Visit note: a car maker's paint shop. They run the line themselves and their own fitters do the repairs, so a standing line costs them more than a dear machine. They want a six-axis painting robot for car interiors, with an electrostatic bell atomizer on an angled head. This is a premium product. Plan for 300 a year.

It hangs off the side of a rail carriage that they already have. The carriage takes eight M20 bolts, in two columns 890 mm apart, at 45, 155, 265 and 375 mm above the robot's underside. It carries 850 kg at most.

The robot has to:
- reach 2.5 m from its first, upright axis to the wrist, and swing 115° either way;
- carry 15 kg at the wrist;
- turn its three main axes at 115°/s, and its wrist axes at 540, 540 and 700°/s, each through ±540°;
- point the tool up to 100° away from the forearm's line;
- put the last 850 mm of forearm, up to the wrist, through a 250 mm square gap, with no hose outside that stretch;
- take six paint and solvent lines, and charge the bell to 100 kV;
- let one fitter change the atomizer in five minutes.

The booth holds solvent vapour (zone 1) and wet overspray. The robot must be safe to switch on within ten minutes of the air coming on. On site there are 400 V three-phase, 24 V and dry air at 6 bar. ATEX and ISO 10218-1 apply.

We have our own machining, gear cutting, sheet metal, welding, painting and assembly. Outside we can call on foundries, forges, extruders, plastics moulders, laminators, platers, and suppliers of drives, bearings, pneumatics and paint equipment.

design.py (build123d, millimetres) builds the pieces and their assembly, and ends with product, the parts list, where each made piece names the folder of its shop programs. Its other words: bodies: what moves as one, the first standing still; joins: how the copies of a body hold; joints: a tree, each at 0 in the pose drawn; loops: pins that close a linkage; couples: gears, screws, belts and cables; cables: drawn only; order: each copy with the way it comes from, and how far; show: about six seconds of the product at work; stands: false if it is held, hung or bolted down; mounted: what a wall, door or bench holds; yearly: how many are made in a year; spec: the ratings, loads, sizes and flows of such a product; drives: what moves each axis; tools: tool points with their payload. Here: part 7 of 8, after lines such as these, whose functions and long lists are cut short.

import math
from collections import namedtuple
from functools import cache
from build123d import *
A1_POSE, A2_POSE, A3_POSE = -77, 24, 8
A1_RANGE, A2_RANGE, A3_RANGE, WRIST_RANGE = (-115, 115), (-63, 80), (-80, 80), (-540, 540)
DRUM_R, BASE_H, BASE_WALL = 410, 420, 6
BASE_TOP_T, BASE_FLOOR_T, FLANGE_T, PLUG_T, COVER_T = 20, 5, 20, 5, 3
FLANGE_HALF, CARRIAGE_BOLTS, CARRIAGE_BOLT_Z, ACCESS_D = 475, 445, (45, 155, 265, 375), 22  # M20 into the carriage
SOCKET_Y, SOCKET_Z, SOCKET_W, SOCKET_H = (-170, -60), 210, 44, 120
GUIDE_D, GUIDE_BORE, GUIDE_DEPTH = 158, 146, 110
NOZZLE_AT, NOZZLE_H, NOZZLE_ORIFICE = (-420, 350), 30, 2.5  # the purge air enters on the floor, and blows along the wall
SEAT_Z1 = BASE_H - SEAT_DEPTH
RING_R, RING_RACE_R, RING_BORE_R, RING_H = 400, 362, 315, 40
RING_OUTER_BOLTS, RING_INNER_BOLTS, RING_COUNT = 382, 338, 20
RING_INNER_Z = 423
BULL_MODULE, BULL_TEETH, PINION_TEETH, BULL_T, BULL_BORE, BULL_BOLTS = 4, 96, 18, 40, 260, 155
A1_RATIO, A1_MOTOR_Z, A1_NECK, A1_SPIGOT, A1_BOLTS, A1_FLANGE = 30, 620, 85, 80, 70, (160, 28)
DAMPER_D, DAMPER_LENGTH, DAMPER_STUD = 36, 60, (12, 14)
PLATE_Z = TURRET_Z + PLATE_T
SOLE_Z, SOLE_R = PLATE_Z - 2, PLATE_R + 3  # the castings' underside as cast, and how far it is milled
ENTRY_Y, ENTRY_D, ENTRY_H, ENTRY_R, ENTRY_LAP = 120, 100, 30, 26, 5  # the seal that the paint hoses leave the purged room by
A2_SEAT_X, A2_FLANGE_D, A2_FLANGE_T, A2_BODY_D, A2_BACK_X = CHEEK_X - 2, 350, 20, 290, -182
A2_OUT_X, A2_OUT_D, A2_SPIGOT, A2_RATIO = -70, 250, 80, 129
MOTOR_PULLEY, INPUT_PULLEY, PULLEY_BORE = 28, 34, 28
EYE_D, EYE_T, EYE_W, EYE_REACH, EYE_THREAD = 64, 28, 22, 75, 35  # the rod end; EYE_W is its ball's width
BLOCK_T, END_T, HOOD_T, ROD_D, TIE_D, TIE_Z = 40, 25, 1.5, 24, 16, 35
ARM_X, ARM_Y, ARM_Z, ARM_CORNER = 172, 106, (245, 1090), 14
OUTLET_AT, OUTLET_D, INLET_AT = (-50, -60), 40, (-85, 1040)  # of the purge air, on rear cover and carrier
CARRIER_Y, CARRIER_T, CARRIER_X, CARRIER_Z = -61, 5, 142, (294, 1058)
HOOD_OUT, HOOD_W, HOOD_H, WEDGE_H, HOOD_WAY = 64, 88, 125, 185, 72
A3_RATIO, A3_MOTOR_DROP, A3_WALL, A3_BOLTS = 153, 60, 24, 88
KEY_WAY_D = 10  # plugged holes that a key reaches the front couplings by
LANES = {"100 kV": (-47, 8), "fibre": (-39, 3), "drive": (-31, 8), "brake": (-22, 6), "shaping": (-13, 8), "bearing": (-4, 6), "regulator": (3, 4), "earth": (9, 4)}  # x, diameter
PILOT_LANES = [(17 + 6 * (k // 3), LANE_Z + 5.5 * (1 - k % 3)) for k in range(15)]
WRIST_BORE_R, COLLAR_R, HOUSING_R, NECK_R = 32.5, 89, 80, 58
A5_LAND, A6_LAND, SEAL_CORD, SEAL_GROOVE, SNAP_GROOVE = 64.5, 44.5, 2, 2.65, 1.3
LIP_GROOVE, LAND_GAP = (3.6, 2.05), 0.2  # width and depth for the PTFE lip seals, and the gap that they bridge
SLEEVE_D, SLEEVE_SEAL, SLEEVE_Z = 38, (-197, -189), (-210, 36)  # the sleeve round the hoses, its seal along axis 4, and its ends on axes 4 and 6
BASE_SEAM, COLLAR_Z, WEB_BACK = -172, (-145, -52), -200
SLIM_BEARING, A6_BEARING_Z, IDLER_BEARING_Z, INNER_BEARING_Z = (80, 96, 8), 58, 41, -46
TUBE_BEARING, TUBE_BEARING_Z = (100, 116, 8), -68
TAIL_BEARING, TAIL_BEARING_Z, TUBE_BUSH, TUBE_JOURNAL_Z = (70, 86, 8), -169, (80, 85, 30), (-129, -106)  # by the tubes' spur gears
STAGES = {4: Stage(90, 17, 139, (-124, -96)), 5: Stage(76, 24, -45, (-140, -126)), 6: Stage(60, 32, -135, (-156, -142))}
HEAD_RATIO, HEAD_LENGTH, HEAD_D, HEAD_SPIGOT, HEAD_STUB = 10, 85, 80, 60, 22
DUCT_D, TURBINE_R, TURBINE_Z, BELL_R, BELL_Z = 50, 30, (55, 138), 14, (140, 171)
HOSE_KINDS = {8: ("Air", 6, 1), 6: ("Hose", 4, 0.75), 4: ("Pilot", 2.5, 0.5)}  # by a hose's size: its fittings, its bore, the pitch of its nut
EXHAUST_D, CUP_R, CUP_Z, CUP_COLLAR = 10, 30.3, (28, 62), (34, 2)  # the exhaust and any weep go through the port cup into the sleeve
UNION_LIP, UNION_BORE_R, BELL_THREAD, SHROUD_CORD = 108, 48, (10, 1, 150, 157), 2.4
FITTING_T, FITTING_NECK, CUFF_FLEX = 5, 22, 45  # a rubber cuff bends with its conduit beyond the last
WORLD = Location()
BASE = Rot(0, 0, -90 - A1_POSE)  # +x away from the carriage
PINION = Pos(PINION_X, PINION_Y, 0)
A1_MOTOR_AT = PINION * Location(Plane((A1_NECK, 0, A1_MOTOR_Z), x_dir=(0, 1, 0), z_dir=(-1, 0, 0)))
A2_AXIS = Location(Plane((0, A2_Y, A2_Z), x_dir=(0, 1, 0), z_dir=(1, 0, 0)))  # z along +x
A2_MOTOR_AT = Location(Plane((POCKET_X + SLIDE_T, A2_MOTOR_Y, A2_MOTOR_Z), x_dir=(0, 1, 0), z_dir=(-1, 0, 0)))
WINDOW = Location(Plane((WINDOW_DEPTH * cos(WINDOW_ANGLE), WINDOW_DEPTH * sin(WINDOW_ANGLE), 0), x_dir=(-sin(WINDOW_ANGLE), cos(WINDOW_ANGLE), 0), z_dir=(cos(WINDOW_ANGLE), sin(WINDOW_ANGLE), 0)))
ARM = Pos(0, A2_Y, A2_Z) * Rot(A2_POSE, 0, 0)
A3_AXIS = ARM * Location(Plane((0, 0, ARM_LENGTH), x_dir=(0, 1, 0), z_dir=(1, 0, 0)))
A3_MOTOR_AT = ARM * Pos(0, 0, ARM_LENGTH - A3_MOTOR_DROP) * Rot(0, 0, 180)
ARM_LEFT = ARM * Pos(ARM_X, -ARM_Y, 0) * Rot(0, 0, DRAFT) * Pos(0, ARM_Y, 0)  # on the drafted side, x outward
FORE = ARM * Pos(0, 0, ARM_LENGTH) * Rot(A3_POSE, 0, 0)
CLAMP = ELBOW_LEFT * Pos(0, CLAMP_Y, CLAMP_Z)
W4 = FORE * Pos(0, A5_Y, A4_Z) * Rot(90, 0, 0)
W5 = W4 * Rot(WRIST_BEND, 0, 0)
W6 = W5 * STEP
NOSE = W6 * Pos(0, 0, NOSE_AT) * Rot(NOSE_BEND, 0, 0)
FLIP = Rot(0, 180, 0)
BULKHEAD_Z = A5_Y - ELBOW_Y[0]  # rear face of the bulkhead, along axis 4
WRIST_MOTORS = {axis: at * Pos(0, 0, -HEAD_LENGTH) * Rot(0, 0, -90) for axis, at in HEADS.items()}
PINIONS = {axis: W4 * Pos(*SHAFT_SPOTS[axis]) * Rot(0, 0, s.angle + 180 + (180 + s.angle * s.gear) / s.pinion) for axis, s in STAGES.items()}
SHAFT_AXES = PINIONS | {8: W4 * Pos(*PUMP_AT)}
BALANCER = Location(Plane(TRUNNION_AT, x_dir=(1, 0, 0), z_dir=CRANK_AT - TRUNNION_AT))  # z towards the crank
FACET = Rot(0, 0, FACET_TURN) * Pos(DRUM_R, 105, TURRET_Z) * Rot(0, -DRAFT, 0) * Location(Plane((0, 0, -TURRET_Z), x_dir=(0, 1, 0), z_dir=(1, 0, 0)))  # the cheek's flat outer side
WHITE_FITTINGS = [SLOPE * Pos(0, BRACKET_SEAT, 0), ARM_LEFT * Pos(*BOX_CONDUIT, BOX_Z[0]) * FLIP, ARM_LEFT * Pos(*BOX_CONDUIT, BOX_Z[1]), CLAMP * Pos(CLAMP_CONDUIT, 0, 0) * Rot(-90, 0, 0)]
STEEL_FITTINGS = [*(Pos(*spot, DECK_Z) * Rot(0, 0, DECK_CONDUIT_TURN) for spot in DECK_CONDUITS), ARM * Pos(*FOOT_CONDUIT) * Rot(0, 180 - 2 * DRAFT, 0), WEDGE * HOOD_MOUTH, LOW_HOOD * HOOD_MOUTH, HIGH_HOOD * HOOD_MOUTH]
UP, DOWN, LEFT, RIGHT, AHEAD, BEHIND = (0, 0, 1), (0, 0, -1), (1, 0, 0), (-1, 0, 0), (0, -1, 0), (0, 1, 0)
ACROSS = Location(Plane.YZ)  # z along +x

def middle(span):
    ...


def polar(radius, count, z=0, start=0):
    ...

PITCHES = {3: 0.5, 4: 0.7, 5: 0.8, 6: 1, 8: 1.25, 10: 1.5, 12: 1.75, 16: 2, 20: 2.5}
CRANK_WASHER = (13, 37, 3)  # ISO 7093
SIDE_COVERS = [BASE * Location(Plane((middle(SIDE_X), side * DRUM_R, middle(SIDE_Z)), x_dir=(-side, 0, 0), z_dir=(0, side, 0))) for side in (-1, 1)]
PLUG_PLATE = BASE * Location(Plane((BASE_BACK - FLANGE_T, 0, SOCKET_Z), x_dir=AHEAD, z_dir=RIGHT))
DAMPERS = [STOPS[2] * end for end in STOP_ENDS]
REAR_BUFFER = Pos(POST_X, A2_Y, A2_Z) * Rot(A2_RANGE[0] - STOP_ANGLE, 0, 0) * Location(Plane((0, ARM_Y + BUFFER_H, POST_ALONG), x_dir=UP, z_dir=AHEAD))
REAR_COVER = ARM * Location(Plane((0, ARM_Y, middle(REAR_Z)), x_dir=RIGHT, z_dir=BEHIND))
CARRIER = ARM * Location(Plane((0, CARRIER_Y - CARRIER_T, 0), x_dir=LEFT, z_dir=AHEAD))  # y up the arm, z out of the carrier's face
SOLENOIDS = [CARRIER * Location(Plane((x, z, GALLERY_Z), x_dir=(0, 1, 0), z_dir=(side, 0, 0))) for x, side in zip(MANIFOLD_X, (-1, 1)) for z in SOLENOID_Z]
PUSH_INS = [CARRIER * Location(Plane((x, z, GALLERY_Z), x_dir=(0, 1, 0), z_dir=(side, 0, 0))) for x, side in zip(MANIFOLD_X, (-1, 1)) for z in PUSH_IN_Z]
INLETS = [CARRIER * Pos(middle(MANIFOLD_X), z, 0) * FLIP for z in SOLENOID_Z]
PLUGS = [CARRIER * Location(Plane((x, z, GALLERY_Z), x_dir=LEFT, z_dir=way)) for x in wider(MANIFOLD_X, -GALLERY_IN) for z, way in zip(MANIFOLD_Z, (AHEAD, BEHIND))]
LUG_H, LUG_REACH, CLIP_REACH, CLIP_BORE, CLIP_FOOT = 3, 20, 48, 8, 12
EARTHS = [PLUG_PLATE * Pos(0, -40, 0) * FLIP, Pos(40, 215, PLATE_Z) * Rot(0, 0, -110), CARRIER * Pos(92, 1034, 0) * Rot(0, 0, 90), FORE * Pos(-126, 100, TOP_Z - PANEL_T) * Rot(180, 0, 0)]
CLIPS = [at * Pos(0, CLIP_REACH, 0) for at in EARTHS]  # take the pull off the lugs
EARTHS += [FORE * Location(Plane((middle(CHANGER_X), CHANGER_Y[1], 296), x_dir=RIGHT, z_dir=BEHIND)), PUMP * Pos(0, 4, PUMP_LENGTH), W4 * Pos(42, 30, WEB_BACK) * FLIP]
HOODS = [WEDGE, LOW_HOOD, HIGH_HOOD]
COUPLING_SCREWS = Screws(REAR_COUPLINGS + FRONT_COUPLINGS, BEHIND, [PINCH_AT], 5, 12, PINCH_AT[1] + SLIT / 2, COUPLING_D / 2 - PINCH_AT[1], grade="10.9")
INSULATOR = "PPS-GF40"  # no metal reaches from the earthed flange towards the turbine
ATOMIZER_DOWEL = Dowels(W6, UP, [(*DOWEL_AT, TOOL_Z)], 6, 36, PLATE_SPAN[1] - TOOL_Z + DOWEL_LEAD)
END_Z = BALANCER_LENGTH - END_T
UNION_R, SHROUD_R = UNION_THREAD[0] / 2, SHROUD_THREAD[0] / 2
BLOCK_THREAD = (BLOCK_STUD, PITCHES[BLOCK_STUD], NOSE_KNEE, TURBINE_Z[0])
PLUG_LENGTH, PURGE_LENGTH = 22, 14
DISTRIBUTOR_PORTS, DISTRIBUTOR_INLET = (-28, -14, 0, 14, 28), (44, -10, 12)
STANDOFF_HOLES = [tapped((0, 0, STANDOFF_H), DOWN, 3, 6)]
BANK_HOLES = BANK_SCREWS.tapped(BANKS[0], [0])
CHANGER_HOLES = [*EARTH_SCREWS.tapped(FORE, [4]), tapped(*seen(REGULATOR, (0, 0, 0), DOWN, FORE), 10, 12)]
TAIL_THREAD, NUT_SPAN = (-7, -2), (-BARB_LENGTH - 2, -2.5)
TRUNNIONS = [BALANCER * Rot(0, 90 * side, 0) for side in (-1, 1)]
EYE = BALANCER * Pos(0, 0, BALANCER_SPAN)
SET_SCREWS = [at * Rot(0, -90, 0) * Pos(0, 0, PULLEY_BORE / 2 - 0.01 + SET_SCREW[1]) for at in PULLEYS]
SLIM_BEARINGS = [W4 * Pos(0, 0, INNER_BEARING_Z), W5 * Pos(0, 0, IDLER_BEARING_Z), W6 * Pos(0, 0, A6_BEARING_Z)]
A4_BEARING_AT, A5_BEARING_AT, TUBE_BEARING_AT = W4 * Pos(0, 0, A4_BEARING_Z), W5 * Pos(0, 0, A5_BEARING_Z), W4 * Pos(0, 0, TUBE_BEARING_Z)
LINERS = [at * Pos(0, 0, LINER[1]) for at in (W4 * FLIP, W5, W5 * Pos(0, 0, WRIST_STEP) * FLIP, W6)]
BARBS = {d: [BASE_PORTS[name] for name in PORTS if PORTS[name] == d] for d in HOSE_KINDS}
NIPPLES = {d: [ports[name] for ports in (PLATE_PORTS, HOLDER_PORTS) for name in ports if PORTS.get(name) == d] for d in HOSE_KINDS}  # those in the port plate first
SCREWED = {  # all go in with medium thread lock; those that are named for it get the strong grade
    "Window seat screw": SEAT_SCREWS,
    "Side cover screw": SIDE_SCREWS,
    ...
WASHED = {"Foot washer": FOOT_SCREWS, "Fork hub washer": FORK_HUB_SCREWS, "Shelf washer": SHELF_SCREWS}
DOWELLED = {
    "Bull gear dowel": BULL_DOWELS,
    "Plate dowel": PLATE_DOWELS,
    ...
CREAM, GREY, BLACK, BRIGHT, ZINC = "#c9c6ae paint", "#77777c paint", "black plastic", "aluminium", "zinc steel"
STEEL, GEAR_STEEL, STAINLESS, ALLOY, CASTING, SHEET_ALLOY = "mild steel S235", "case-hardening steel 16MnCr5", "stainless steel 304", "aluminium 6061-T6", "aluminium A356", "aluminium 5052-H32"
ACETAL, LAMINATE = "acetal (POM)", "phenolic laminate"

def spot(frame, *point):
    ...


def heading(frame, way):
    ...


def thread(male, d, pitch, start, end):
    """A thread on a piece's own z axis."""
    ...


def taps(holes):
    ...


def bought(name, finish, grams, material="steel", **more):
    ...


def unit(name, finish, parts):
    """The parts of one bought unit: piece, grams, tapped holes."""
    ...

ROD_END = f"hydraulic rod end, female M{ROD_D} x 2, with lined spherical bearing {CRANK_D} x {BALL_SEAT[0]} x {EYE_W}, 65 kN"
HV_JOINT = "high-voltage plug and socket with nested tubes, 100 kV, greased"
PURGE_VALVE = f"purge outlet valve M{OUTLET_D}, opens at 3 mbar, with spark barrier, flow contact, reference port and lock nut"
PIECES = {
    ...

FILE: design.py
    "Stop buffer": bought(f"crash damper {DAMPER_D} x {DAMPER_LENGTH}, 2200 J in 35 mm, M12 stud", BRIGHT, 125, "aluminium", threads=[thread(True, DAMPER_STUD[0], PITCHES[DAMPER_STUD[0]], 0, -DAMPER_STUD[1])]),
    "Floor plug": bought(f"blind grommet for a {ACCESS_D} hole in {BASE_FLOOR_T} sheet", "black rubber", 3, "rubber NBR"),
    **{name: {"bought": f"ISO7089 M{screws.size}", "finish": ZINC} for name, screws in WASHED.items()},  # 300 HV
    "Arm buffer": bought("rubber-metal stop rail 84 x 54 x 22", "black rubber", 260),
    "Socket": bought("heavy-duty socket, size 24 B, 690 V 40 A power and signal modules", "#8a8d8f paint", 380, "aluminium"),
    "Media coupler": bought("multi-coupling, nine lines, 16 bar", "stainless steel", 1800, STAINLESS),
    "Distributor": bought("push-in air distributor, one inlet and five outlets", BLACK, 70, "PBT-GF30"),
    "Hose gland": bought("flanged gland for 68 conduit", "stainless steel", 330, STAINLESS),
    "Hose cuff": bought("flanged gland for 68 conduit", "black rubber", 80, "rubber CR"),
    "Cable gland": bought("flanged gland for 48 conduit", "stainless steel", 210, STAINLESS),
    "Cable cuff": bought("flanged gland for 48 conduit", "black rubber", 55, "rubber CR"),
    "Rod end": bought(ROD_END, ZINC, 600, threads=[thread(False, ROD_D, 2, -EYE_REACH, EYE_THREAD - EYE_REACH)]),
    "Rod end ball": bought(ROD_END, "steel", 80),
    "Crank washer": bought("large washer ISO 7093 M12, {1} x {2}, 300 HV".format(*CRANK_WASHER), ZINC, 22),
    "Trunnion screw": bought("shoulder screw 20 x 40, M16, with locking patch", "blackened steel", 205, threads=[thread(True, 16, 2, 0, -22)]),
    "Trunnion bush": bought("flanged plain bush 20 x 23 x 16.5, steel and PTFE", "bronze", 16),
    "Rod bush": bought("plain bush 24 x 27 x 25, steel and PTFE", "bronze", 18),
    "Proportional valve": bought("proportional air valve 24 V 4 W, 0 to 8 bar", "#6c6c72 paint", 520, "aluminium"),
    "Solenoid valve": bought("solenoid cartridge valve M12, 24 V 3 W", "stainless steel", 190, threads=[thread(True, 12, PITCHES[12], 0, -12)]),
    "Solenoid plug": bought("solenoid cartridge valve M12, 24 V 3 W", BLACK, 25, "PA6"),
    "Push-in fitting": bought("push-in fitting M10 for 8 hose", "nickel", 14, "brass", threads=[thread(True, 10, PITCHES[10], 0, -8)]),
    "Gallery plug": bought("sealing plug M10", "brass", 4, "brass", threads=[thread(True, 10, PITCHES[10], 0, -9)]),
    "Hose cartridge": bought("barbed push-in cartridge for 8 hose, for a 12 bore", "brass", 6, "brass"),
    "Earth lug": bought("ring lug M5 for two 4 mm2 leads, with toothed washer", "zinc steel", 4, "copper"),
    "Cable clip": bought(f"rubber-lined cable clamp {CLIP_BORE}, for M5", ZINC, 8),
    "Pressure switch": bought("differential pressure switch, opens under 0.5 mbar, for an intrinsically safe loop", "#6c6c72 paint", 130, "aluminium"),
    "Purge inlet": bought("push-in restrictor M10 for 6 hose, orifice 1.5", "nickel", 15, "brass", threads=[thread(True, 10, PITCHES[10], 0, -CARRIER_T)]),
    "Purge nozzle": bought(f"air nozzle on an M10 stud, push-in for 8 hose, orifice {NOZZLE_ORIFICE}", "nickel", 40, "brass", threads=[thread(True, 10, PITCHES[10], 0, -BASE_FLOOR_T)]),
    "Hose entry": bought(f"expanding round transit seal for a {ENTRY_D} hole and six hoses, split, gas-tight", "black rubber", 250, "rubber EPDM"),
    "Turret seal": bought("polyurethane joint sealant, solvent-proof", CREAM, 130, "rubber"),
    "Grease nozzle": bought("gear greasing nozzle M10 with swivel tube, push-in for 6 hose", "nickel", 30, "brass", threads=[thread(True, 10, PITCHES[10], 0, -12)]),
    "Grease nipple": bought("bulkhead grease nipple M10, DIN 71412 A, push-in for 6 hose", ZINC, 15, threads=[thread(True, 10, PITCHES[10], 0, -8)]),
    "Purge outlet": bought(PURGE_VALVE, "stainless steel", 420, STAINLESS, threads=[thread(True, OUTLET_D, 1.5, 0, -22)]),
    "Outlet nut": bought(PURGE_VALVE, "stainless steel", 35, STAINLESS, threads=[thread(False, OUTLET_D, 1.5, -COVER_T, -COVER_T - 6)]),
    "Bulkhead seal": bought(f"cable entry seal for {len(LANES) + len(PILOT_LANES)} lines, split", "black rubber", 40, "rubber EPDM"),
    "Paint regulator": bought("air-piloted paint pressure regulator, M10 stud", "stainless steel", 240, STAINLESS, threads=[thread(True, 10, PITCHES[10], 0, -10)]),
    "Paint valves": bought("air-piloted valve block with main needle, rinse and dump valve, hose collets for 16 bar, M20 stud", BLACK, 70, ACETAL, threads=[thread(True, *BLOCK_THREAD)]),
    **{
        f"{kind} {part}": bought(f"{what} for {d} x {bore} hose, M{d + 2} x {pitch}, PVDF, 16 bar", "white plastic", 1, "PVDF", threads=[thread(part != "nut", d + 2, pitch, TAIL_THREAD[0], end)])
        for d, (kind, bore, pitch) in HOSE_KINDS.items()
        for part, what, end in (("nipple", "press-in plug nipple with O-ring", TAIL_THREAD[1]), ("barb", "press-in tail", TAIL_THREAD[1]), ("nut", "knurled cap nut", NUT_SPAN[1]))
    },
    "Exhaust nipple": bought(f"press-in plug nipple {EXHAUST_D} with O-ring", "white plastic", 1, ACETAL),
    "Fibre ferrule": bought("press-in ferrule for plastic optical fibre", BLACK, 1, ACETAL),
    "Fibre end": bought("press-in receptacle for plastic optical fibre", BLACK, 1, ACETAL),
    "High-voltage socket": bought(HV_JOINT, "white plastic", 45, ACETAL),
    "High-voltage plug": bought(HV_JOINT, "white plastic", 45, ACETAL),
    "Contact pin": bought("sprung contact pin, press-in", "brass", 7, "brass"),
    "Turbine seal": bought(f"O-ring {2 * TURBINE_R - 4} x {SEAL_CORD}, FKM", "black rubber", 1, "rubber FKM"),
    "Shroud seal": bought(f"O-ring {2 * SHROUD_R - 5:g} x {SHROUD_CORD}, FKM", "black rubber", 3, "rubber FKM"),
    "Grease plug": bought("sealing plug M10", "brass", 4, "brass", threads=[thread(True, 10, PITCHES[10], 0, -9)]),
    "Tube bush": bought("plain bush {} x {} x {}, steel and PTFE".format(*TUBE_BUSH), "bronze", 145),
    **{f"{size} shim": bought(f"shim ring for a {bore} bore, chosen from 0.1 to 0.4", "steel", 2) for size, bore in (("Small", SLIM_BEARING[1]), ("Large", TUBE_BEARING[1]))},
    **{f"{size} bore ring": bought(f"spiral retaining ring for a {bore} bore", "steel", 10, "spring steel", flexible=True) for size, bore in (("Small", SLIM_BEARING[1]), ("Large", TUBE_BEARING[1]), ("Tail", TAIL_BEARING[1]))},
    "Cascade": bought("high-voltage cascade, 24 V 12 W in, 100 kV 0.1 mA out, potted, with bleed resistor and outputs for voltage and current", BLACK, 2200, "epoxy"),
    "Valve bank": bought("valve terminal, eight pilot valves 24 V 1 W", "#6c6c72 paint", 750, "aluminium", threads=taps(BANK_HOLES)),
    "Colour changer": bought("colour change block, twelve air-piloted valves", "stainless steel", 3200, STAINLESS, threads=taps(CHANGER_HOLES)),
    "Standoff": bought("standoff M3 x 10, male and female", "brass", 2, "brass", threads=[thread(True, 3, PITCHES[3], 0, -6), *taps(STANDOFF_HOLES)]),
    **unit("drawn cup needle bearing 15 x 21 x 16", "steel", [("Needle cup", 7), ("Needle cage", 8)]),
    "Thrust washer": bought("thrust washer 15 x 24 x 1, bronze", "bronze", 2, "bronze"),
    "Circlip": bought("retaining ring for a 15 shaft", "blackened steel", 1, "spring steel", flexible=True),
    "Small retaining ring": bought("spiral retaining ring for an 80 shaft", "steel", 8, "spring steel", flexible=True),
    "Large retaining ring": bought("spiral retaining ring for a 100 shaft", "steel", 10, "spring steel", flexible=True),
    **{
        f"Axis {axis} seal": bought(f"spring-energised PTFE rotary lip seal for a {2 * (land + LAND_GAP):g} bore, groove {LIP_GROOVE[0]} wide", "#3a3a3a plastic", round(land / 16), "PTFE", flexible=True)
        for axis, land in ((4, HOUSING_R), (5, A5_LAND), (6, A6_LAND))
    },
    "Sleeve seal": bought(f"rotary shaft seal {SLEEVE_D} x {2 * WRIST_BORE_R:g} x {SLEEVE_SEAL[1] - SLEEVE_SEAL[0]}, type A, FKM", "black rubber", 20, "rubber FKM"),
    "Key plug": bought(f"push-in plug for a {KEY_WAY_D} hole", CREAM, 1, "rubber EPDM"),
    **{f"{end} bond": bought("two-part polyurethane structural adhesive", CREAM, grams, "resin") for end, grams in (("Root", 60), ("Nose", 35))},
    **{name: {"bought": f"{screws.head} M{screws.size}x{screws.length} {screws.grade}".strip(), "finish": ZINC if screws.size >= 8 or screws.grade else "stainless steel"} for name, screws in SCREWED.items()},
    **{name: {"bought": f"{screws.head} M{screws.size}x{screws.length} {INSULATOR}", "finish": BLACK, "material": INSULATOR} for name, screws in SCREWED.items() if screws.grade == INSULATOR},
    **{name: {"bought": f"ISO8734 {dowels.d}x{dowels.length}", "finish": "steel"} for name, dowels in DOWELLED.items()},
    "Atomizer dowel": bought(f"ground glass-epoxy dowel pin {ATOMIZER_DOWEL.d} x {ATOMIZER_DOWEL.length}", "#9aa27a plastic", 2, "epoxy"),
}
COUNTS = {name: len(fasteners.seats) for name, fasteners in (SCREWED | WASHED | DOWELLED).items()}
COUNTS |= dict.fromkeys(("Side cover", "Socket", "Tie rod", "Gas spring", "Gas spring rod", "Stop buffer", "Trunnion screw", "Trunnion bush", "Stop pad", "Valve bank", "Hood keeper", "Arm buffer"), 2)
COUNTS |= dict.fromkeys(("Proportional valve", "Solenoid valve", "Solenoid plug", "Gallery plug", "Gearhead", "Wrist stator", "Wrist brake", "Wrist resolver"), 4)
COUNTS |= {"Needle cup": 6, "Thrust washer": 6, "Push-in fitting": 6, "Floor plug": RING_COUNT, "Fibre ferrule": 2, "Turbine seal": 2, "Wrist liner": len(LINERS)}
COUNTS |= {f"{kind} {part}": len(places) for d, (kind, *_) in HOSE_KINDS.items() for part, places in (("nipple", NIPPLES[d]), ("barb", BARBS[d]), ("nut", BARBS[d] + NIPPLES[d]))}
COUNTS |= {"Key plug": len(STAGES)}


def every(*names):
    return [f"{name}-{k + 1}" for name in names for k in range(COUNTS.get(name, 1))]


def some(name, *numbers):
    return [f"{name}-{k}" for k in numbers]


def screws_of(name, *sets):
    """The screws on some of a joint's frames, counted from 1."""
    each = SCREWED[name].each
    return [f"{name}-{(n - 1) * each + k + 1}" for n in sets for k in range(each)]


def earthing(n):
    return [f"{name}-{n}" for name in ("Earth lug", "Earth screw", "Cable clip", "Clip screw")[: 4 if n <= len(CLIPS) else 2]]


def glands(kind, *numbers):
    return some(f"{kind} gland", *numbers) + some(f"{kind} cuff", *numbers) + screws_of(f"{kind} gland screw", *numbers)


def motor_parts(label, number=1):
    return [f"{label} {part}-{number}" for part in ("stator", "brake", "resolver", "rotor")]


LINES = {4: 1, 5: 2, 6: 3, 8: 4}  # copy number of each forearm drive
BODIES = {
    "base": every("Base top"),
    "turret": [
        *every("Slewing inner ring", "Turret plate", "Turret cheek", "Turret shell", "Axis 1 gearbox", "Axis 2 reducer", "Belt", "Motor slide", "Belt hatch", "Window cover", "Port cover", "Port screw", "Arm buffer"),
        *every("Hose plate", "Hose bracket", "Air panel", "Distributor", "Trunnion bush", "Plate dowel", "Cheek dowel", "Turret screw", "Cheek screw, thread lock", "Shell screw, thread lock", "Slide screw", "Hatch screw"),
        *every("Axis 1 gearbox screw", "Axis 1 motor screw", "Axis 2 case screw, thread lock", "Axis 2 motor screw", "Window screw", "Buffer screw", "Bracket screw", "Hose plate screw", "Panel screw", "Distributor screw"),
        *motor_parts("Axis 1")[:3], *motor_parts("Axis 2")[:3], "Stop block-3", *screws_of("Stop screw", 3), *earthing(2), *every("Stop post", "Post screw"), *glands("Hose", 1), *glands("Cable", 1, 2),
        *every("Stop buffer", "Mesh eccentric", "Input brake", "Brake screw", "Belt eccentric", "Tensioner screw"),
        *every("Axis 1 gearbox dowel", "Turret seal", "Hose entry", "Grease nozzle", "Grease nipple"),
    ],
    "axis 1 pinion": every("Axis 1 pinion", "Axis 1 output"),
    "axis 1 rotor": every("Axis 1 rotor", "Axis 1 input"),
    "axis 2 input": [*every("Axis 2 input", "Input brake disc", "Reducer pulley"), "Set screw, thread lock-2"],
    "axis 2 rotor": [*every("Axis 2 rotor", "Motor pulley"), "Set screw, thread lock-1"],
    "balancer": every("Balancer block", "Balancer end", "Balancer hood", "Tie rod", "Rod bush", "Trunnion screw", "Tie screw", "Anchor screw", "Balancer hood screw", "Gas spring", "Spring screw"),
    "piston": every("Piston", "Piston rod", "Rod end", "Gas spring rod", "Piston screw"),
    "arm": [
        *every("Axis 2 output", "Arm foot", "Arm tube", "Arm head", "Valve frame", "Valve carrier", "Manifold", "Proportional valve", "Solenoid valve", "Solenoid plug", "Push-in fitting", "Pressure switch"),
        *every("Cascade", "Speed board", "Rear cover", "Hose box", "Conduit wedge", "Conduit hood", "Stop pad", "Axis 3 reducer", "Journal outer ring", "Rod end ball", "Crank screw", "Tube dowel", "Head dowel"),
        *every("Foot screw", "Tube screw", "Head screw, thread lock", "Pad screw", "Frame screw", "Rear cover screw", "Back screw", "Carrier screw", "Manifold screw", "Valve screw", "Hose block screw", "Switch screw", "Cascade screw"),
        *every("Purge inlet", "Purge outlet", "Outlet nut", "Hood screw", "Crank pin", "Crank washer", "Axis 3 case dowel"),
        *every("Foot washer", "Foot dowel", "Box screw", "Axis 3 case screw", "Axis 3 motor screw"), *motor_parts("Axis 3")[:3], "Distributor-2", *earthing(3), *every("Gallery plug"), *some("Standoff", 1, 2, 3, 4), *some("Board screw", 1, 2, 3, 4),
        *screws_of("Conduit hood screw", 1, 2), *glands("Hose", 2, 3), *glands("Cable", 3, 4, 5),
    ],
    "axis 3 rotor": every("Axis 3 rotor", "Axis 3 input"),
    "forearm": [
        *every("Axis 3 output", "Drive fork", "Idle fork", "Journal", "Journal inner ring", "Elbow housing", "Top plate", "Bulkhead", "Forearm shell", "Shelf", "Colour changer", "Pump bracket", "Pump"),
        *every("Hose saddle", "Valve bank", "Driver board", "Clamp bracket", "Hose comb", "Gearhead", "Wrist stator", "Wrist brake", "Wrist resolver", "Wrist base", "Collar", "Axis 4 outer ring"),
        *some("Needle cage", 1, 2, 4), *every("Needle cup", "Thrust washer", "Fork dowel", "Bulkhead dowel", "Shelf dowel", "Nose pin", "Root pin", "Fork hub screw", "Journal screw", "Fork screw", "Bulkhead screw", "Top plate screw"),
        *every("Hood keeper", "Keeper screw", "Hood stud", "Bank screw", "Clamp screw", "Comb screw", "Gearhead screw", "Wrist motor screw", "Changer screw", "Pump foot screw", "Pump screw", "Saddle screw"),
        *every("Fork hub washer", "Fork hub dowel", "Root flange", "Root screw", "Root dowel", "Shelf rib", "Elbow block screw"), "Distributor-3", *(name for n in (4, 5, 6, 7) for name in earthing(n)),
        *every("Shelf angle", "Angle screw", "Shelf screw", "Shelf washer", "Shaft guide", "Shaft guide screw", "Bulkhead seal", "Paint regulator", "Tail outer ring", "Tail bore ring", "Root bond", "Nose bond", "Key plug", "Sleeve seal"),
        "Conduit hood-2", *screws_of("Conduit hood screw", 3), *some("Standoff", 5, 6, 7, 8), *some("Board screw", 5, 6, 7, 8), *glands("Hose", 4), *glands("Cable", 6),
    ],
    **{f"shaft {axis}": [f"Gearhead output-{n}", f"Wrist shaft-{n}", *some("Coupling", n, n + 4), *some("Coupling screw", n, n + 4), f"Axis {axis} pinion-1", f"Circlip-{n}"] for axis, n in LINES.items() if axis in STAGES},
    **{f"cage {n}": [f"Needle cage-{n}"] for n in (3, 5, 6)},
    "shaft 8": ["Gearhead output-4", "Pump shaft-1", *some("Coupling", 4, 8), *some("Coupling screw", 4, 8), "Pump gear-1"],
    **{f"rotor {axis}": [f"Wrist rotor-{n}", f"Gearhead input-{n}"] for axis, n in LINES.items()},
    "wrist bend": every("Wrist bend", "Axis 4 gear", "Axis 4 gear screw, thread lock", "Axis 4 inner ring", "Axis 4 seal", "Tube outer ring", "Axis 5 outer ring", "Axis 5 nut", "Large shim", "Large bore ring", "Grease plug"),
    "axis 5 tube": every("Axis 5 tube", "Tube inner ring", "Large retaining ring", "Slim outer ring", "Small shim", "Small bore ring", "Tube bush"),
    "axis 6 tube": [*every("Axis 6 tube", "Slim inner ring", "Small retaining ring", "Tail inner ring"), "Wrist liner-1"],
    "wrist knuckle": [*every("Wrist knuckle", "Axis 5 ring", "Axis 5 ring screw, thread lock", "Axis 5 inner ring", "Axis 5 ring dowel", "Axis 5 seal", "Axis 6 nut"), *some("Slim outer ring", 2, 3), "Small shim-2"],
    "idler": ["Idler-1", "Slim inner ring-2", "Small retaining ring-2", *some("Wrist liner", 2, 3)],
    "atomizer": [
        *every("Tool flange", "Axis 6 seal", "Union nut", "Atomizer base", "Atomizer elbow", "Turbine holder", "Turbine", "Shroud", "Atomizer dowel", "Atomizer screw", "Holder screw", "Hose cartridge"),
        *every("Port plate", "Port plate screw", "Port cup", "Exhaust nipple", "Fibre ferrule", "Fibre end", "High-voltage socket", "High-voltage plug", "Contact pin"),
        *every(*(f"{kind} {part}" for kind, *_ in HOSE_KINDS.values() for part in ("nipple", "barb", "nut"))),
        *every("Paint valves", "Turbine seal", "Shroud seal"), "Slim inner ring-3", "Bearing nut-1", "Wrist liner-4",
    ],
    "bell": every("Turbine shaft", "Bell cup", "Bell insert"),
}

def joined(kind, *pairs):
    return [[a if "-" in a[-3:] else f"{a}-1", b if "-" in b[-3:] else f"{b}-1", kind] for a, b in pairs]


def fittings(part, start, end):
    """Copies of a fitting for each size of hose, counted in the ports that this size has in the port plate."""
    return [name for d, (kind, *_) in HOSE_KINDS.items() for name in every(f"{kind} {part}")[start * len(BARBS[d]) : end * len(BARBS[d])]]


PRESSED_IN = {
    "Port plate": [*fittings("nipple", 0, 1), "Exhaust nipple-1", "Fibre ferrule-1", "High-voltage socket-1"],
    "Atomizer base": [*fittings("barb", 0, 1), *every("Fibre end", "High-voltage plug")],
    "Turbine holder": [*fittings("nipple", 1, 2), "Fibre ferrule-2", "Contact pin-1"],
}
# The threads of collar, ring nuts, piston rod and rod end get thread lock; covers and hoods close on a film of flange sealant
JOINS = [
    *joined("weld", *(("Base shell", name) for name in ("Base top", "Base floor", "Window seat", "Carriage flange")), ("Base top", "Carriage flange"), ("Base floor", "Carriage flange")),  # MAG fillets
    *joined("press", ("Axis 1 pinion", "Axis 1 output"), ("Rod bush", "Balancer end")),  # the pinion is keyed, and shrunk on at 180 C
    *joined("press", *((bush, "Turret shell") for bush in every("Trunnion bush")), *((cup, "Wrist base") for cup in every("Needle cup"))),
    *joined("press", ("Crank pin", "Arm foot"), ("Axis 1 gearbox dowel", "Axis 1 gearbox"), ("Axis 3 case dowel", "Axis 3 reducer"), ("Hose entry", "Turret shell")),
    *joined("glue", ("Turret seal", "Turret shell"), ("Turret seal", "Turret cheek")),
    *joined("snap", *((plug, "Base floor") for plug in every("Floor plug"))),
    *joined("glue", ("Foot dowel", "Axis 2 output"), ("Fork hub dowel", "Axis 3 output")),  # slid in by hand with anaerobic retaining compound, on degreased steel
    *joined("press", ("Journal inner ring", "Journal"), ("Tail outer ring", "Wrist base"), ("Tube inner ring", "Axis 5 tube"), ("Tube bush", "Axis 5 tube")),
    *joined("press", ("Slim inner ring", "Axis 6 tube"), ("Slim inner ring-2", "Idler"), ("Slim inner ring-3", "Tool flange")),
    *joined("press", *((dowel, seat) for name, seat in (("Bull gear", "Base top"), ("Plate", "Turret plate"), ("Cheek", "Turret plate"), ("Tube", "Arm foot"), ("Head", "Arm tube")) for dowel in every(f"{name} dowel"))),
    *joined("press", *((dowel, seat) for name, seat in (("Bulkhead", "Elbow housing"), ("Shelf", "Bulkhead"), ("Root", "Bulkhead"), ("Axis 5 ring", "Wrist knuckle"), ("Atomizer", "Tool flange")) for dowel in every(f"{name} dowel"))),
    *joined("press", ("Fork dowel-1", "Drive fork"), ("Fork dowel-2", "Idle fork"), ("Bell insert", "Bell cup"), ("Hose cartridge", "Turbine holder")),
    *joined("press", *((pin, seat) for name, seat in (("Nose pin", "Wrist base"), ("Root pin", "Root flange")) for pin in every(name))),
    *(join for kind in ("press", "snap") for join in joined(kind, *zip(every("Wrist liner"), ("Axis 6 tube", "Idler", "Idler", "Tool flange")))),
    *joined("press", ("Bulkhead seal", "Bulkhead")),
    *joined("press", *((name, seat) for seat, names in PRESSED_IN.items() for name in names)),
    *joined("press", ("Port cup", "Port plate"), ("Sleeve seal", "Wrist base"), *((plug, "Forearm shell") for plug in every("Key plug"))),
    *joined("glue", ("Root bond", "Forearm shell"), ("Root bond", "Root flange"), ("Nose bond", "Forearm shell"), ("Nose bond", "Wrist base"), ("Shelf rib", "Shelf")),  # on abraded faces; the pins back it up
    *joined("clamp", *zip(some("Coupling", *range(1, 9)), [*some("Gearhead output", *LINES.values()), *(f"Axis {axis} pinion" for axis in STAGES), "Pump gear"])),
    *joined("glue", *((f"Coupling-{n + end}", f"Wrist shaft-{n}" if axis in STAGES else "Pump shaft") for axis, n in LINES.items() for end in (0, 4))),
]


def hinge(name, on, moves, frame, limits=None, pose=0):
    return {"name": name, "type": "hinge", "on": on, "moves": moves, "at": spot(frame, 0, 0, 0), "axis": heading(frame, UP), **({"range": [a - pose for a in limits]} if limits else {})}


JOINTS = [
    hinge("axis 1", "base", "turret", Pos(0, 0, SEAT_Z1 + RING_H / 2), A1_RANGE, A1_POSE),
    hinge("axis 2", "turret", "arm", A2_AXIS * Pos(0, 0, A2_SEAT_X), A2_RANGE, A2_POSE),
    hinge("axis 3", "arm", "forearm", A3_AXIS, A3_RANGE, A3_POSE),
    hinge("axis 4", "forearm", "wrist bend", A4_BEARING_AT, WRIST_RANGE),
    hinge("axis 5", "wrist bend", "wrist knuckle", A5_BEARING_AT, WRIST_RANGE),
    hinge("axis 6", "wrist knuckle", "atomizer", SLIM_BEARINGS[2], WRIST_RANGE),  # for the hoses' sake the controller also limits the sum of axes 4 to 6
    hinge("bell", "atomizer", "bell", NOSE * Pos(0, 0, middle(TURBINE_Z))),
    hinge("axis 1 pinion", "turret", "axis 1 pinion", PINION * Pos(0, 0, PLATE_Z)),
    hinge("axis 1 rotor", "turret", "axis 1 rotor", A1_MOTOR_AT),
    hinge("axis 2 input", "turret", "axis 2 input", A2_AXIS * Pos(0, 0, A2_BACK_X)),
    hinge("axis 2 rotor", "turret", "axis 2 rotor", A2_MOTOR_AT * FLIP),
    hinge("axis 3 rotor", "arm", "axis 3 rotor", A3_MOTOR_AT),
    hinge("trunnion", "turret", "balancer", BALANCER * ACROSS, (-3, 15)),
    {"name": "piston", "type": "slide", "on": "balancer", "moves": "piston", "at": spot(BALANCER, 0, 0, END_Z), "axis": heading(BALANCER, UP), "range": [-30, 84]},
    *(hinge(f"cage {n}", on, f"cage {n}", PINIONS[axis] * Pos(0, 0, WEB_BACK)) for n, on, axis in ((3, "forearm", 5), (5, "forearm", 6), (6, "cage 5", 6))),
    *(hinge(f"shaft {axis}", on, f"shaft {axis}", SHAFT_AXES[axis] * Pos(0, 0, BULKHEAD_Z)) for axis, on in ((4, "forearm"), (5, "cage 3"), (6, "cage 6"), (8, "forearm"))),
    *(hinge(f"rotor {axis}", "forearm", f"rotor {axis}", at) for axis, at in WRIST_MOTORS.items()),
    hinge("axis 5 tube", "wrist bend", "axis 5 tube", TUBE_BEARING_AT),
    hinge("axis 6 tube", "axis 5 tube", "axis 6 tube", SLIM_BEARINGS[0]),
    hinge("idler", "wrist knuckle", "idler", SLIM_BEARINGS[1]),
]


def couple(follows, drive, ratio, follower, driver, **more):
    return {"follows": follows, "drive": drive, "ratio": ratio, "between": [name if "-" in name[-3:] else f"{name}-1" for name in (follower, driver)], **more}


STAGE_RATIOS = {axis: stage.gear / stage.pinion for axis, stage in STAGES.items()}
COUPLES = [
    couple("axis 1 pinion", "axis 1", BULL_TEETH / PINION_TEETH, "Axis 1 pinion", "Bull gear"),
    couple("axis 1 rotor", "axis 1 pinion", A1_RATIO, "Axis 1 input", "Axis 1 output", unit=True),
    couple("axis 2 input", "axis 2", A2_RATIO, "Axis 2 input", "Axis 2 output", unit=True),
    {"follows": "axis 2 rotor", "drive": "axis 2 input", "between": ["Motor pulley-1", "Reducer pulley-1"], "belt": "Belt-1"},
    couple("axis 3 rotor", "axis 3", A3_RATIO, "Axis 3 input", "Axis 3 output", unit=True),
    couple("axis 5 tube", "axis 5", 1, "Axis 5 tube", "Axis 5 ring"),
    couple("idler", "axis 6", 1, "Idler", "Tool flange"),
    couple("axis 6 tube", "idler", 1, "Axis 6 tube", "Idler"),
    couple("shaft 4", "axis 4", -STAGE_RATIOS[4], "Axis 4 pinion", "Axis 4 gear"),
    couple("cage 3", "axis 4", -STAGE_RATIOS[5], "Axis 5 pinion", "Axis 5 tube"),
    couple("cage 5", "axis 4", -STAGE_RATIOS[6], "Axis 6 pinion", "Axis 6 tube"),
    couple("cage 6", "axis 5 tube", -STAGE_RATIOS[6], "Axis 6 pinion", "Axis 6 tube"),
    couple("shaft 5", "axis 5 tube", -STAGE_RATIOS[5], "Axis 5 pinion", "Axis 5 tube"),
    couple("shaft 6", "axis 6 tube", -STAGE_RATIOS[6], "Axis 6 pinion", "Axis 6 tube"),
    *(couple(f"rotor {axis}", f"shaft {axis}", HEAD_RATIO, f"Gearhead input-{n}", f"Gearhead output-{n}", unit=True) for axis, n in LINES.items()),
]


def drive(joint, label, number, torque, ratio, efficiency, speed, **more):
    rated = round(torque * ratio * efficiency)
    return {"joint": joint, "by": [f"{label} stator-{number}", f"{label} rotor-{number}"], "rated": rated, "peak": round(2.4 * rated), "speed": speed, "brake": True, **more}


DRIVES = [
    drive("axis 1", "Axis 1", 1, 15, A1_RATIO * BULL_TEETH / PINION_TEETH, 0.85, 115),
    drive("axis 2", "Axis 2", 1, 24, A2_RATIO * INPUT_PULLEY / MOTOR_PULLEY, 0.85, 115),
    drive("axis 3", "Axis 3", 1, 10, A3_RATIO, 0.72, 115),
    drive("axis 4", "Wrist", 1, 3.2, HEAD_RATIO * STAGE_RATIOS[4], 0.9, 540),
    drive("axis 5", "Wrist", 2, 3.2, HEAD_RATIO * STAGE_RATIOS[5], 0.87, 540, **{"with": "axis 4"}),
    drive("axis 6", "Wrist", 3, 3.2, HEAD_RATIO * STAGE_RATIOS[6], 0.84, 700, **{"with": "axis 5"}),  # it turns with axis 4 too
    drive("shaft 8", "Wrist", 4, 3.2, HEAD_RATIO, 0.95, 900),  # the metering pump
    {"joint": "bell", "by": ["Turbine-1", "Turbine shaft-1"], "rated": 0.08, "peak": 0.2, "speed": 360000, "brake": False},
]


def put(names, frame=None, way=UP, travel=0):
    names = names if isinstance(names, list) else [names] if names[0] == "@" or "-" in names[-3:] else every(names)
    return {"put": names, **({"from": heading(frame, way), "travel": travel} if travel else {})}


def fasten(name, *sets, beyond=2):
    """Steps that put a joint's screws or dowels in, one for each way they point."""
    fasteners = (SCREWED | DOWELLED)[name]
    names, ways = screws_of(name, *sets) if sets else every(name), {}
    for copy in names:
        ways.setdefault(tuple(heading(WORLD, fasteners.seats[int(copy.rsplit("-", 1)[1]) - 1][1])), []).append(copy)
    return [{"put": copies, "from": list(way), "travel": fasteners.length + getattr(fasteners, "sunk", 0) + beyond} for way, copies in ways.items()]


def fasten_inside(name, way_out, *sets):
    """Screws that come round a corner: way_out gives, from a screw's seat and its way out, its moves to the open."""
    seats = SCREWED[name].seats
    return [{"put": [copy], "path": [spot(WORLD, move) for move in way_out(*seats[int(copy.rsplit("-", 1)[1]) - 1])]} for copy in (screws_of(name, *sets) if sets else every(name))]


def group(name, steps, frame, way, travel):
    return [{"group": name, "steps": steps}, put(f"@{name}", frame, way, travel)]


def rings(label, number=1):
    return [f"{label} outer ring-{number}", f"{label} inner ring-{number}"]


def opened(name):
    return {"put": [name], "in_place": "opened"}


def poured(name):
    return {"put": [name], "in_place": "poured"}


def beside(at, way, gland):
    """Up past the cuff, then out to the side."""
    return [way * 100, Vector(math.copysign(400, gland.position.X), 0, 0)]


def earth(n):
    lug, screw, *clip = earthing(n)
    return [put([lug, *clip[:1]], EARTHS[n - 1], UP, 10), *fasten("Earth screw", n), *(fasten("Clip screw", n) if clip else [])]


def moves(frame, *ways):
    return [spot(WORLD, Vector(heading(frame, way)) * Vector(way).length) for way in ways]


def fit_glands(kind, *numbers):
    places = WHITE_FITTINGS if kind == "Hose" else STEEL_FITTINGS
    return [step for n in numbers for step in (put([f"{kind} gland-{n}", f"{kind} cuff-{n}"], places[n - 1], UP, 10), *fasten_inside(f"{kind} gland screw", lambda at, way: beside(at, way, places[n - 1]), n))]


BASE_STEPS = [
    put("Base top"), put("Base shell", BASE, DOWN, 430), put("Window seat", BASE, RIGHT, 900), put("Carriage flange", BASE, RIGHT, 30), put("Base floor", BASE, DOWN, 20),
    {"put": ["Purge nozzle-1"], "path": moves(BASE, (0, 0, 150), (100, 0, 0), (0, 120, 0))},
    put("Media guide", BASE, UP, 120), *fasten("Guide screw"), *fasten("Bull gear dowel"), put("Bull gear", BASE, UP, 50), *fasten("Bull gear screw"),
    put(some("Stop block", 1, 2), BASE, UP, 50), *fasten("Stop screw", 1, 2), put(rings("Slewing"), BASE, UP, 70), *fasten("Ring screw"),  # clocked true to the bull gear
]
REDUCER_STEPS = [
    put(every("Axis 2 reducer", "Axis 2 output", "Axis 2 input")), *fasten("Foot dowel"), put(every("Input brake", "Input brake disc"), WORLD, RIGHT, 95), *fasten("Brake screw"),
    put("Reducer pulley", WORLD, RIGHT, 60), put("Set screw, thread lock-2", SET_SCREWS[1], UP, 32),
]
TURRET_STEPS = [
    put("Turret plate"), *earth(2), *fasten("Plate dowel"), *fasten("Cheek dowel"), put("Stop block-3", WORLD, DOWN, 20), *fasten("Stop screw", 3),
    *(put(f"Stop buffer-{n + 1}", at, UP, 16) for n, at in enumerate(DAMPERS)), put("Mesh eccentric", WORLD, UP, 20), put("Grease nozzle", WORLD, UP, 80),
    put(every("Axis 1 gearbox", "Axis 1 output", "Axis 1 input"), WORLD, UP, 100), *fasten("Axis 1 gearbox screw"), put("Axis 1 pinion", WORLD, DOWN, 50),
    put("Turret cheek", WORLD, UP, 220), *fasten("Cheek screw, thread lock"), put(motor_parts("Axis 1"), WORLD, LEFT, 70), *fasten("Axis 1 motor screw"),
    *group("axis 2 reducer", REDUCER_STEPS, WORLD, LEFT, 195), *fasten("Axis 2 case screw, thread lock"),
    *group("axis 2 motor", [put(motor_parts("Axis 2")), put("Motor slide", WORLD, RIGHT, 90), *fasten("Axis 2 motor screw"), put("Motor pulley", WORLD, RIGHT, 60), put("Set screw, thread lock-1", SET_SCREWS[0], UP, 25)], WORLD, LEFT, 195),
    {"put": ["Belt-1"], "in_place": "threaded"}, put("Belt eccentric", WORLD, LEFT, 110), *fasten("Tensioner screw"), *fasten("Slide screw"), put("Belt hatch", FACET, UP, 20), *fasten("Hatch screw"),
    put("Air panel", WORLD, UP, 20), *fasten("Panel screw"), put("Distributor-1", WORLD, AHEAD, 30), *fasten("Distributor screw"), put("Grease nipple", WORLD, AHEAD, 25),
    {"put": ["Turret shell-1"], "path": [[0, 0, PLATE_Z - SOLE_Z + 1], [520, 0, 0]]}, *fasten("Shell screw, thread lock"), poured("Turret seal-1"),
    *(put(f"Trunnion bush-{n + 1}", at, UP, 18) for n, at in enumerate(TRUNNIONS)), put("Stop post", WORLD, UP, 20), *fasten("Post screw"),
    put("Arm buffer-1", WORLD, UP, 20), put("Arm buffer-2", REAR_BUFFER, UP, 20), *fasten("Buffer screw"),
]
BALANCER_STEPS = [
    put("Balancer block"), put("Tie rod", BALANCER, UP, 20), *fasten("Anchor screw"),
    *group("piston", [put("Piston"), put("Piston rod", BALANCER, UP, 30), *(put([f"Gas spring-{n}", f"Gas spring rod-{n}"], BALANCER, UP, 20) for n in (1, 2)), *fasten("Piston screw")], BALANCER, UP, 320),
    *group("balancer end", [put("Balancer end"), put("Rod bush", BALANCER, UP, 30)], BALANCER, UP, 100), *fasten("Spring screw"), *fasten("Tie screw"),
    put(every("Rod end", "Rod end ball"), BALANCER, UP, 40), put("Balancer hood", BALANCER, BEHIND, 100), *fasten("Balancer hood screw"),
]
A3_REDUCER_STEPS = [put(every("Axis 3 reducer", "Axis 3 output", "Axis 3 input")), *fasten("Axis 3 case dowel"), *fasten("Fork hub dowel")]
HEAD_STEPS = [
    put("Arm head"), *group("axis 3 reducer", A3_REDUCER_STEPS, ARM, RIGHT, 200), *fasten("Axis 3 case screw"),
    put(motor_parts("Axis 3"), ARM, DOWN, 150), *fasten("Axis 3 motor screw"),
]
CARRIER_STEPS = [
    put("Valve carrier"), *earth(3), *group("manifold", [put("Manifold"), *(put(f"Gallery plug-{n + 1}", at, UP, 12) for n, at in enumerate(PLUGS))], CARRIER, UP, 20),
    *fasten("Manifold screw"), put("Proportional valve", CARRIER, UP, 90), *fasten("Valve screw"),
    *(put([f"Solenoid valve-{n + 1}", f"Solenoid plug-{n + 1}"], at, UP, 20) for n, at in enumerate(SOLENOIDS)), *(put(f"Push-in fitting-{n + 1}", at, UP, 15) for n, at in enumerate(PUSH_INS + INLETS)),
    put("Distributor-2", CARRIER, UP, 20), *fasten("Hose block screw"), put("Pressure switch", CARRIER, UP, 20), *fasten("Switch screw"), put("Purge inlet", CARRIER, UP, 10), put("Cascade", CARRIER, DOWN, 20), *fasten("Cascade screw"),
    put(some("Standoff", 1, 2, 3, 4), CARRIER, UP, 15), put("Speed board", CARRIER, UP, 60), *fasten("Board screw", 1, 2, 3, 4),
]
WRIST_BASE_STEPS = [
    put("Wrist base"), put(rings("Tail"), W4, UP, 115), opened("Tail bore ring-1"), *(put([f"Needle cup-{n}", f"Needle cage-{n}"], W4, DOWN if n % 2 else UP, 115) for n in range(1, 7)), put(some("Thrust washer", 2, 4, 6), W4, UP, 100),
    *(put(f"Axis {axis} pinion", W4, UP, 185) for axis in STAGES), put(some("Thrust washer", 1, 3, 5), W4, DOWN, 50), *(opened(name) for name in some("Circlip", 1, 2, 3)), *earth(7), put("Sleeve seal", W4, DOWN, 15),
]
SHELF_STEPS = [put("Shelf"), put("Shelf rib", FORE, DOWN, 20), put("Colour changer", FORE, UP, 20), *fasten("Changer screw"), put("Paint regulator", FORE, AHEAD, 15), *earth(5)]
FOREARM_STEPS = [
    put("Bulkhead"), *fasten("Shelf dowel"), *fasten("Root dowel"), *(put([f"Gearhead{part}-{n}" for part in ("", " output", " input")], W4, DOWN, 60) for n in LINES.values()), *fasten("Gearhead screw"),
    *(put(motor_parts("Wrist", n), W4, DOWN, 40) for n in LINES.values()), *fasten("Wrist motor screw"), put("Bulkhead seal", W4, UP, 25), put("Shelf angle", W4, UP, 20), *fasten("Angle screw"),
    *group("shelf", SHELF_STEPS, W4, UP, 70), put("Shelf washer", FORE, UP, 10), *fasten("Shelf screw"),
    *(step for axis, n in LINES.items() for step in group(f"shaft {axis}", [put(BODIES[f"shaft {axis}"][1]), put(f"Coupling-{n}", W4, DOWN, 40), put(f"Coupling-{n + 4}", W4, UP, 40), *fasten("Coupling screw", n, n + 4)], W4, UP, 1050)),
    put("Shaft guide", W4, UP, 110), *fasten("Shaft guide screw"),
]
SHELL_STEPS = [  # on the bonding jig, whose mandrels stand for the three drive shafts
    put("Forearm shell"), poured("Root bond-1"), put("Root flange", FORE, BEHIND, 45), poured("Nose bond-1"), *group("wrist base", WRIST_BASE_STEPS, W4, UP, 80), *fasten("Root pin"), *fasten("Nose pin"),
]
PUMP_STEPS = [put(every("Pump", "Pump gear")), put("Pump bracket", W4, DOWN, 100), *fasten("Pump screw"), *earth(6)]
FLANGE_STEPS = [
    put("Tool flange"), *fasten("Atomizer dowel"), put("Wrist liner-4", W6, DOWN, 20), opened("Axis 6 seal-1"), put("Axis 6 nut", W6, DOWN, 65), put(rings("Slim", 3), W6, DOWN, 55), put("Bearing nut", W6, DOWN, 50),
]
IDLER_STEPS = [put("Idler"), put("Wrist liner-2", W5, DOWN, 20), put("Wrist liner-3", W5, UP, 20), put(rings("Slim", 2), W5, DOWN, 40), opened("Small retaining ring-2")]
KNUCKLE_STEPS = [
    put("Wrist knuckle"), *fasten("Axis 5 ring dowel"), opened("Axis 5 seal-1"), put("Axis 5 nut", W5, DOWN, 25), put(rings("Axis 5"), W5, DOWN, 20), *group("idler", IDLER_STEPS, W5, DOWN, 30),
    put("Axis 5 ring", W5, DOWN, 30), *fasten("Axis 5 ring screw, thread lock"), put("Small shim-2", W6, UP, 15), *group("tool flange", FLANGE_STEPS, W6, UP, 60),
]
TUBE_STEPS = [
    put("Axis 6 tube"), put("Wrist liner-1", W4, UP, 20), put(rings("Slim"), W4, DOWN, 135), opened("Small retaining ring-1"),
    *group("axis 5 tube", [put("Axis 5 tube"), put("Tube bush", W4, DOWN, 35), put("Small shim-1", W4, UP, 25)], W4, DOWN, 150), opened("Small bore ring-1"),
    put(rings("Tube"), W4, DOWN, 115), opened("Large retaining ring-1"), *group("axis 4 gear", [put("Axis 4 gear"), put("Large shim", W4, UP, 15)], W4, DOWN, 120), opened("Large bore ring-1"),
]
WRIST_STEPS = [
    put("Wrist bend"), put("Grease plug", W4, RIGHT, 12), opened("Axis 4 seal-1"), put("Collar", W4, DOWN, 25), put(rings("Axis 4"), W4, DOWN, 85), *group("tubes", TUBE_STEPS, W4, DOWN, 140),
    *fasten("Axis 4 gear screw, thread lock"), *group("knuckle", KNUCKLE_STEPS, W5, UP, 40),
]
PLATE_STEPS = [put("Port plate"), put(PRESSED_IN["Port plate"][:-1], W6, DOWN, 30), put("High-voltage socket", W6, UP, 55), put(fittings("nut", 1, 2), W6, DOWN, 12), put("Port cup", W6, DOWN, 45)]
HOLDER_STEPS = [put("Turbine holder"), put("Hose cartridge", NOSE, DOWN, 20), put(PRESSED_IN["Turbine holder"], NOSE, DOWN, 30), put(fittings("nut", 2, 3), NOSE, DOWN, 12), put("Paint valves", NOSE, DOWN, 20), opened("Shroud seal-1")]
ATOMIZER_STEPS = [
    put("Atomizer base"), put(PRESSED_IN["Atomizer base"][:-1], W6, UP, 30), put("High-voltage plug", W6, DOWN, 130), put(fittings("nut", 0, 1), W6, UP, 12), put("Union nut", W6, UP, 150), put("Atomizer elbow", W6, UP, 110), *fasten("Atomizer screw"),
    *group("holder", HOLDER_STEPS, NOSE, UP, 35), *fasten("Holder screw"),
    *group("turbine", [put(every("Turbine", "Turbine shaft")), *map(opened, every("Turbine seal"))], NOSE, UP, 50), put("Shroud", NOSE, UP, 90),
    *group("bell", [put("Bell cup"), put("Bell insert", NOSE, UP, 15)], NOSE, UP, 25),
]
TOP_STEPS = [
    put("Top plate"), put("Hood keeper", FORE, UP, 10), *fasten("Keeper screw"), *fasten("Hood stud"),
    *earth(4), put("Valve bank", FORE, DOWN, 130), *fasten("Bank screw"), put(some("Standoff", 5, 6, 7, 8), FORE, DOWN, 15), put("Driver board", FORE, DOWN, 120), *fasten("Board screw", 5, 6, 7, 8),
]
ORDER = [
    *BASE_STEPS,
    *group("turret", TURRET_STEPS, WORLD, UP, 80), *fasten("Turret screw", beyond=RING_INNER_Z + 10), {"put": ["Axis 1 gearbox dowel-1"], "path": moves(BASE, (0, 0, -300), (-260, 0, 0))}, put("Floor plug", WORLD, DOWN, 12),
    *group("foot", [put("Arm foot"), put("Crank pin", WORLD, RIGHT, 130), *fasten("Tube dowel")], WORLD, LEFT, 120), put("Foot washer", WORLD, LEFT, 70), *fasten("Foot screw"),
    {"group": "balancer", "steps": BALANCER_STEPS}, put("@balancer", WORLD, LEFT, 330) | {"turn": {"at": spot(EYE, 0, 0, 0), "axis": list(LEFT), "angle": 25}},  # onto the pin, then down between the lugs
    *(put(f"Trunnion screw-{n + 1}", at, UP, 65) for n, at in enumerate(TRUNNIONS)), put("Crank washer", WORLD, LEFT, 10), *fasten("Crank screw"),
    put("Arm tube", ARM, UP, 20), *fasten("Tube screw", beyond=ARM_Z[1] - ARM_Z[0]), *fasten("Back screw"), *fasten("Head dowel"),
    *group("head", HEAD_STEPS, ARM, UP, 220), *fasten("Head screw, thread lock", beyond=14), put("Stop pad", ARM, UP, 20), *fasten("Pad screw"),
    *group("valve carrier", CARRIER_STEPS, CARRIER, UP, 125), *fasten("Carrier screw"), put("Valve frame", CARRIER, UP, 50), *fasten("Frame screw"),
    put("Drive fork", ARM, RIGHT, 40), put("Fork hub washer", ARM, RIGHT, 20), *fasten("Fork hub screw"),
    *group("idle fork", [put("Idle fork"), put("Journal", ARM, RIGHT, 10), *fasten("Journal screw"), put(rings("Journal"), ARM, RIGHT, 25)], ARM, LEFT, 60),
    *fasten("Fork dowel"), put("Elbow housing", FORE, UP, 20), *fasten("Fork screw"), *fasten("Bulkhead dowel"), put("Distributor-3", FORE, UP, 20), *fasten("Elbow block screw"),
    *group("forearm", FOREARM_STEPS, FORE, AHEAD, 300), *fasten("Bulkhead screw"),
    *group("shell", SHELL_STEPS, W4, UP, 1100), *fasten("Root screw"),  # the front couplings are now clamped, with the pinions in the middle of their float
    *({"put": [plug], "from": heading(WORLD, way), "travel": 10} for plug, (_, way) in zip(every("Key plug"), COUPLING_SCREWS.seats[len(LINES) :])), put("Hose saddle", FORE, LEFT, 100), *fasten("Saddle screw"),
    {"group": "pump", "steps": PUMP_STEPS}, {"put": ["@pump"], "path": moves(FORE, (0, -32, 0), (0, 0, 26), (0, 14, 0), (150, 0, 0))}, *fasten("Pump foot screw"),  # through the hatch
    *group("wrist", WRIST_STEPS, W4, UP, 115),
    *group("port plate", PLATE_STEPS, W6, UP, 90), *fasten("Port plate screw"),
    *group("atomizer", ATOMIZER_STEPS, W6, UP, 160),
    *group("valve plate", TOP_STEPS, FORE, UP, 140), *fasten("Top plate screw"),
    put("Clamp bracket", CLAMP, LEFT, 20), *fasten("Clamp screw"), put("Hose comb", CLAMP, LEFT, 20), *fasten("Comb screw"),
    *group("rear cover", [put("Rear cover"), put("Purge outlet", REAR_COVER, UP, 25), put("Outlet nut", REAR_COVER, DOWN, 22)], REAR_COVER, UP, 25), *fasten("Hood screw"),
    *fasten("Rear cover screw"), put("Hose box", ARM_LEFT, LEFT, 20), *fasten("Box screw"),
    *(put(name, at, LEFT, 20) for name, at in zip(("Conduit wedge-1", *some("Conduit hood", 1, 2)), HOODS)), *fasten("Conduit hood screw"),
    *fit_glands("Cable", 3, 1, 2), put("Window cover", WINDOW, UP, 35), *fasten("Window screw"), put("Port cover", WORLD, LEFT, 20), *fasten("Port screw"), put("Hose entry", WORLD, UP, 35), put("Hose plate", WORLD, UP, 20), *fasten("Hose plate screw"), put("Hose bracket", WORLD, UP, 20), *fasten("Bracket screw"),
    *fit_glands("Hose", 1, 2, 3, 4), *fit_glands("Cable", 4, 5, 6),
    *(put(f"Side cover-{n + 1}", at, UP, 20) for n, at in enumerate(SIDE_COVERS)), *fasten("Side cover screw"), put("Base window cover", BASE, LEFT, 20), *fasten("Window seat screw"),
    *group("plug plate", [put("Plug plate"), *earth(1)], PLUG_PLATE, UP, 20), *fasten("Plug plate screw"), put("Socket", PLUG_PLATE, UP, 30), *fasten("Socket screw"), put("Media coupler", PLUG_PLATE, UP, 30), *fasten("Coupler screw"),
]


def cable(d, finish, *stops):
    """Stops are (body, frame, point) or (body, frame, point, way); without a way it heads from the stop before to the next."""
    points = [Vector(spot(frame, *point)) for _, frame, point, *_ in stops]
    through = []
    for k, (body, frame, _, *way) in enumerate(stops):
        free = sum(((b - a).normalized() for a, b in zip(points[max(k - 1, 0) : k + 1], points[max(k - 1, 0) + 1 : k + 2])), Vector())
        through.append([body, spot(WORLD, points[k]), heading(frame, way[0]) if way else heading(WORLD, free)])
    return {"d": d, "finish": finish, "through": through}


def leaving(body, gland, x, y):
    return [(body, gland, (x, y, 0), UP), (body, gland, (x, y, CUFF_FLEX), UP)]


def entering(body, gland, x, y):
    return [(body, gland, (x, y, CUFF_FLEX), DOWN), (body, gland, (x, y, 0), DOWN)]


def lower_hoses(x=0, y=0):
    return [*leaving("turret", WHITE_FITTINGS[0], x, y), ("arm", ARM, (337 + x, -95 + y, 391)), *entering("arm", WHITE_FITTINGS[1], -x, y)]


def upper_hoses(x=0, y=0):
    return [*leaving("arm", WHITE_FITTINGS[2], x, y), ("arm", ARM, (230 + x, 78 + y, 1135)), ("forearm", FORE, (228 + x, 196 + y, 120)), *entering("forearm", WHITE_FITTINGS[3], x, -y)]


def foot_conduit(x=0, y=0):
    return [*leaving("turret", STEEL_FITTINGS[0], x, y), *turret((128.5 + x, -185 + y, 911)), *entering("arm", STEEL_FITTINGS[2], -x, y)]


def wedge_conduit(x=0, y=0):
    return [*leaving("turret", STEEL_FITTINGS[1], x, y), *turret((199 + x, -185 + y, 926)), *entering("arm", STEEL_FITTINGS[3], -x, y)]


def elbow_conduit(x=0, y=0):
    return [*leaving("arm", STEEL_FITTINGS[4], x, y), *entering("forearm", STEEL_FITTINGS[5], x, -y)]


def hood_bend(body, hood, x, y, inward):
    """The way through a conduit hood, between its gland and the wall."""
    knee = HOOD_OUT / 2 + 1
    stops = [(body, hood, (knee + x, y, HOOD_WAY - knee), UP if inward else DOWN), (body, hood, (0, y, HOOD_WAY + x), RIGHT if inward else LEFT), (body, hood, (-16, y, HOOD_WAY + x), RIGHT if inward else LEFT)]
    return stops if inward else stops[::-1]


def up_the_guide(k):
    """Through axis 1, in the k-th place of the media guide."""
    x, y, _ = (polar(54, 16) + polar(30, 8))[k]
    return [("base", BASE, (x - 130, y, SOCKET_Z), LEFT), ("base", BASE, (x, y, BASE_H - GUIDE_DEPTH), UP), ("turret", BASE, (x, y, PLATE_Z), UP)]


def from_base(inlet, k):
    return [("base", inlet, (0, 0, -20), DOWN), *up_the_guide(k)]


def into_motor(body, frame, motor, purge=False):
    y, z = (-motor.frame / 5, -motor.length - PURGE_LENGTH) if purge else (motor.frame / 5, -motor.length - PLUG_LENGTH)
    return [(body, frame, (0, y, z - 12), UP), (body, frame, (0, y, z), UP)]


def on(body, frame, *points):
    return [(body, frame, point) for point in points]


def turret(*points):
    return on("turret", WORLD, *points)


def window(*points):
    return on("arm", CARRIER, *points)


def elbow(*points):
    return on("forearm", FORE, *points)


def tapping(body, distributor, k):
    return (body, distributor, (DISTRIBUTOR_PORTS[k], 30, 12), BEHIND)
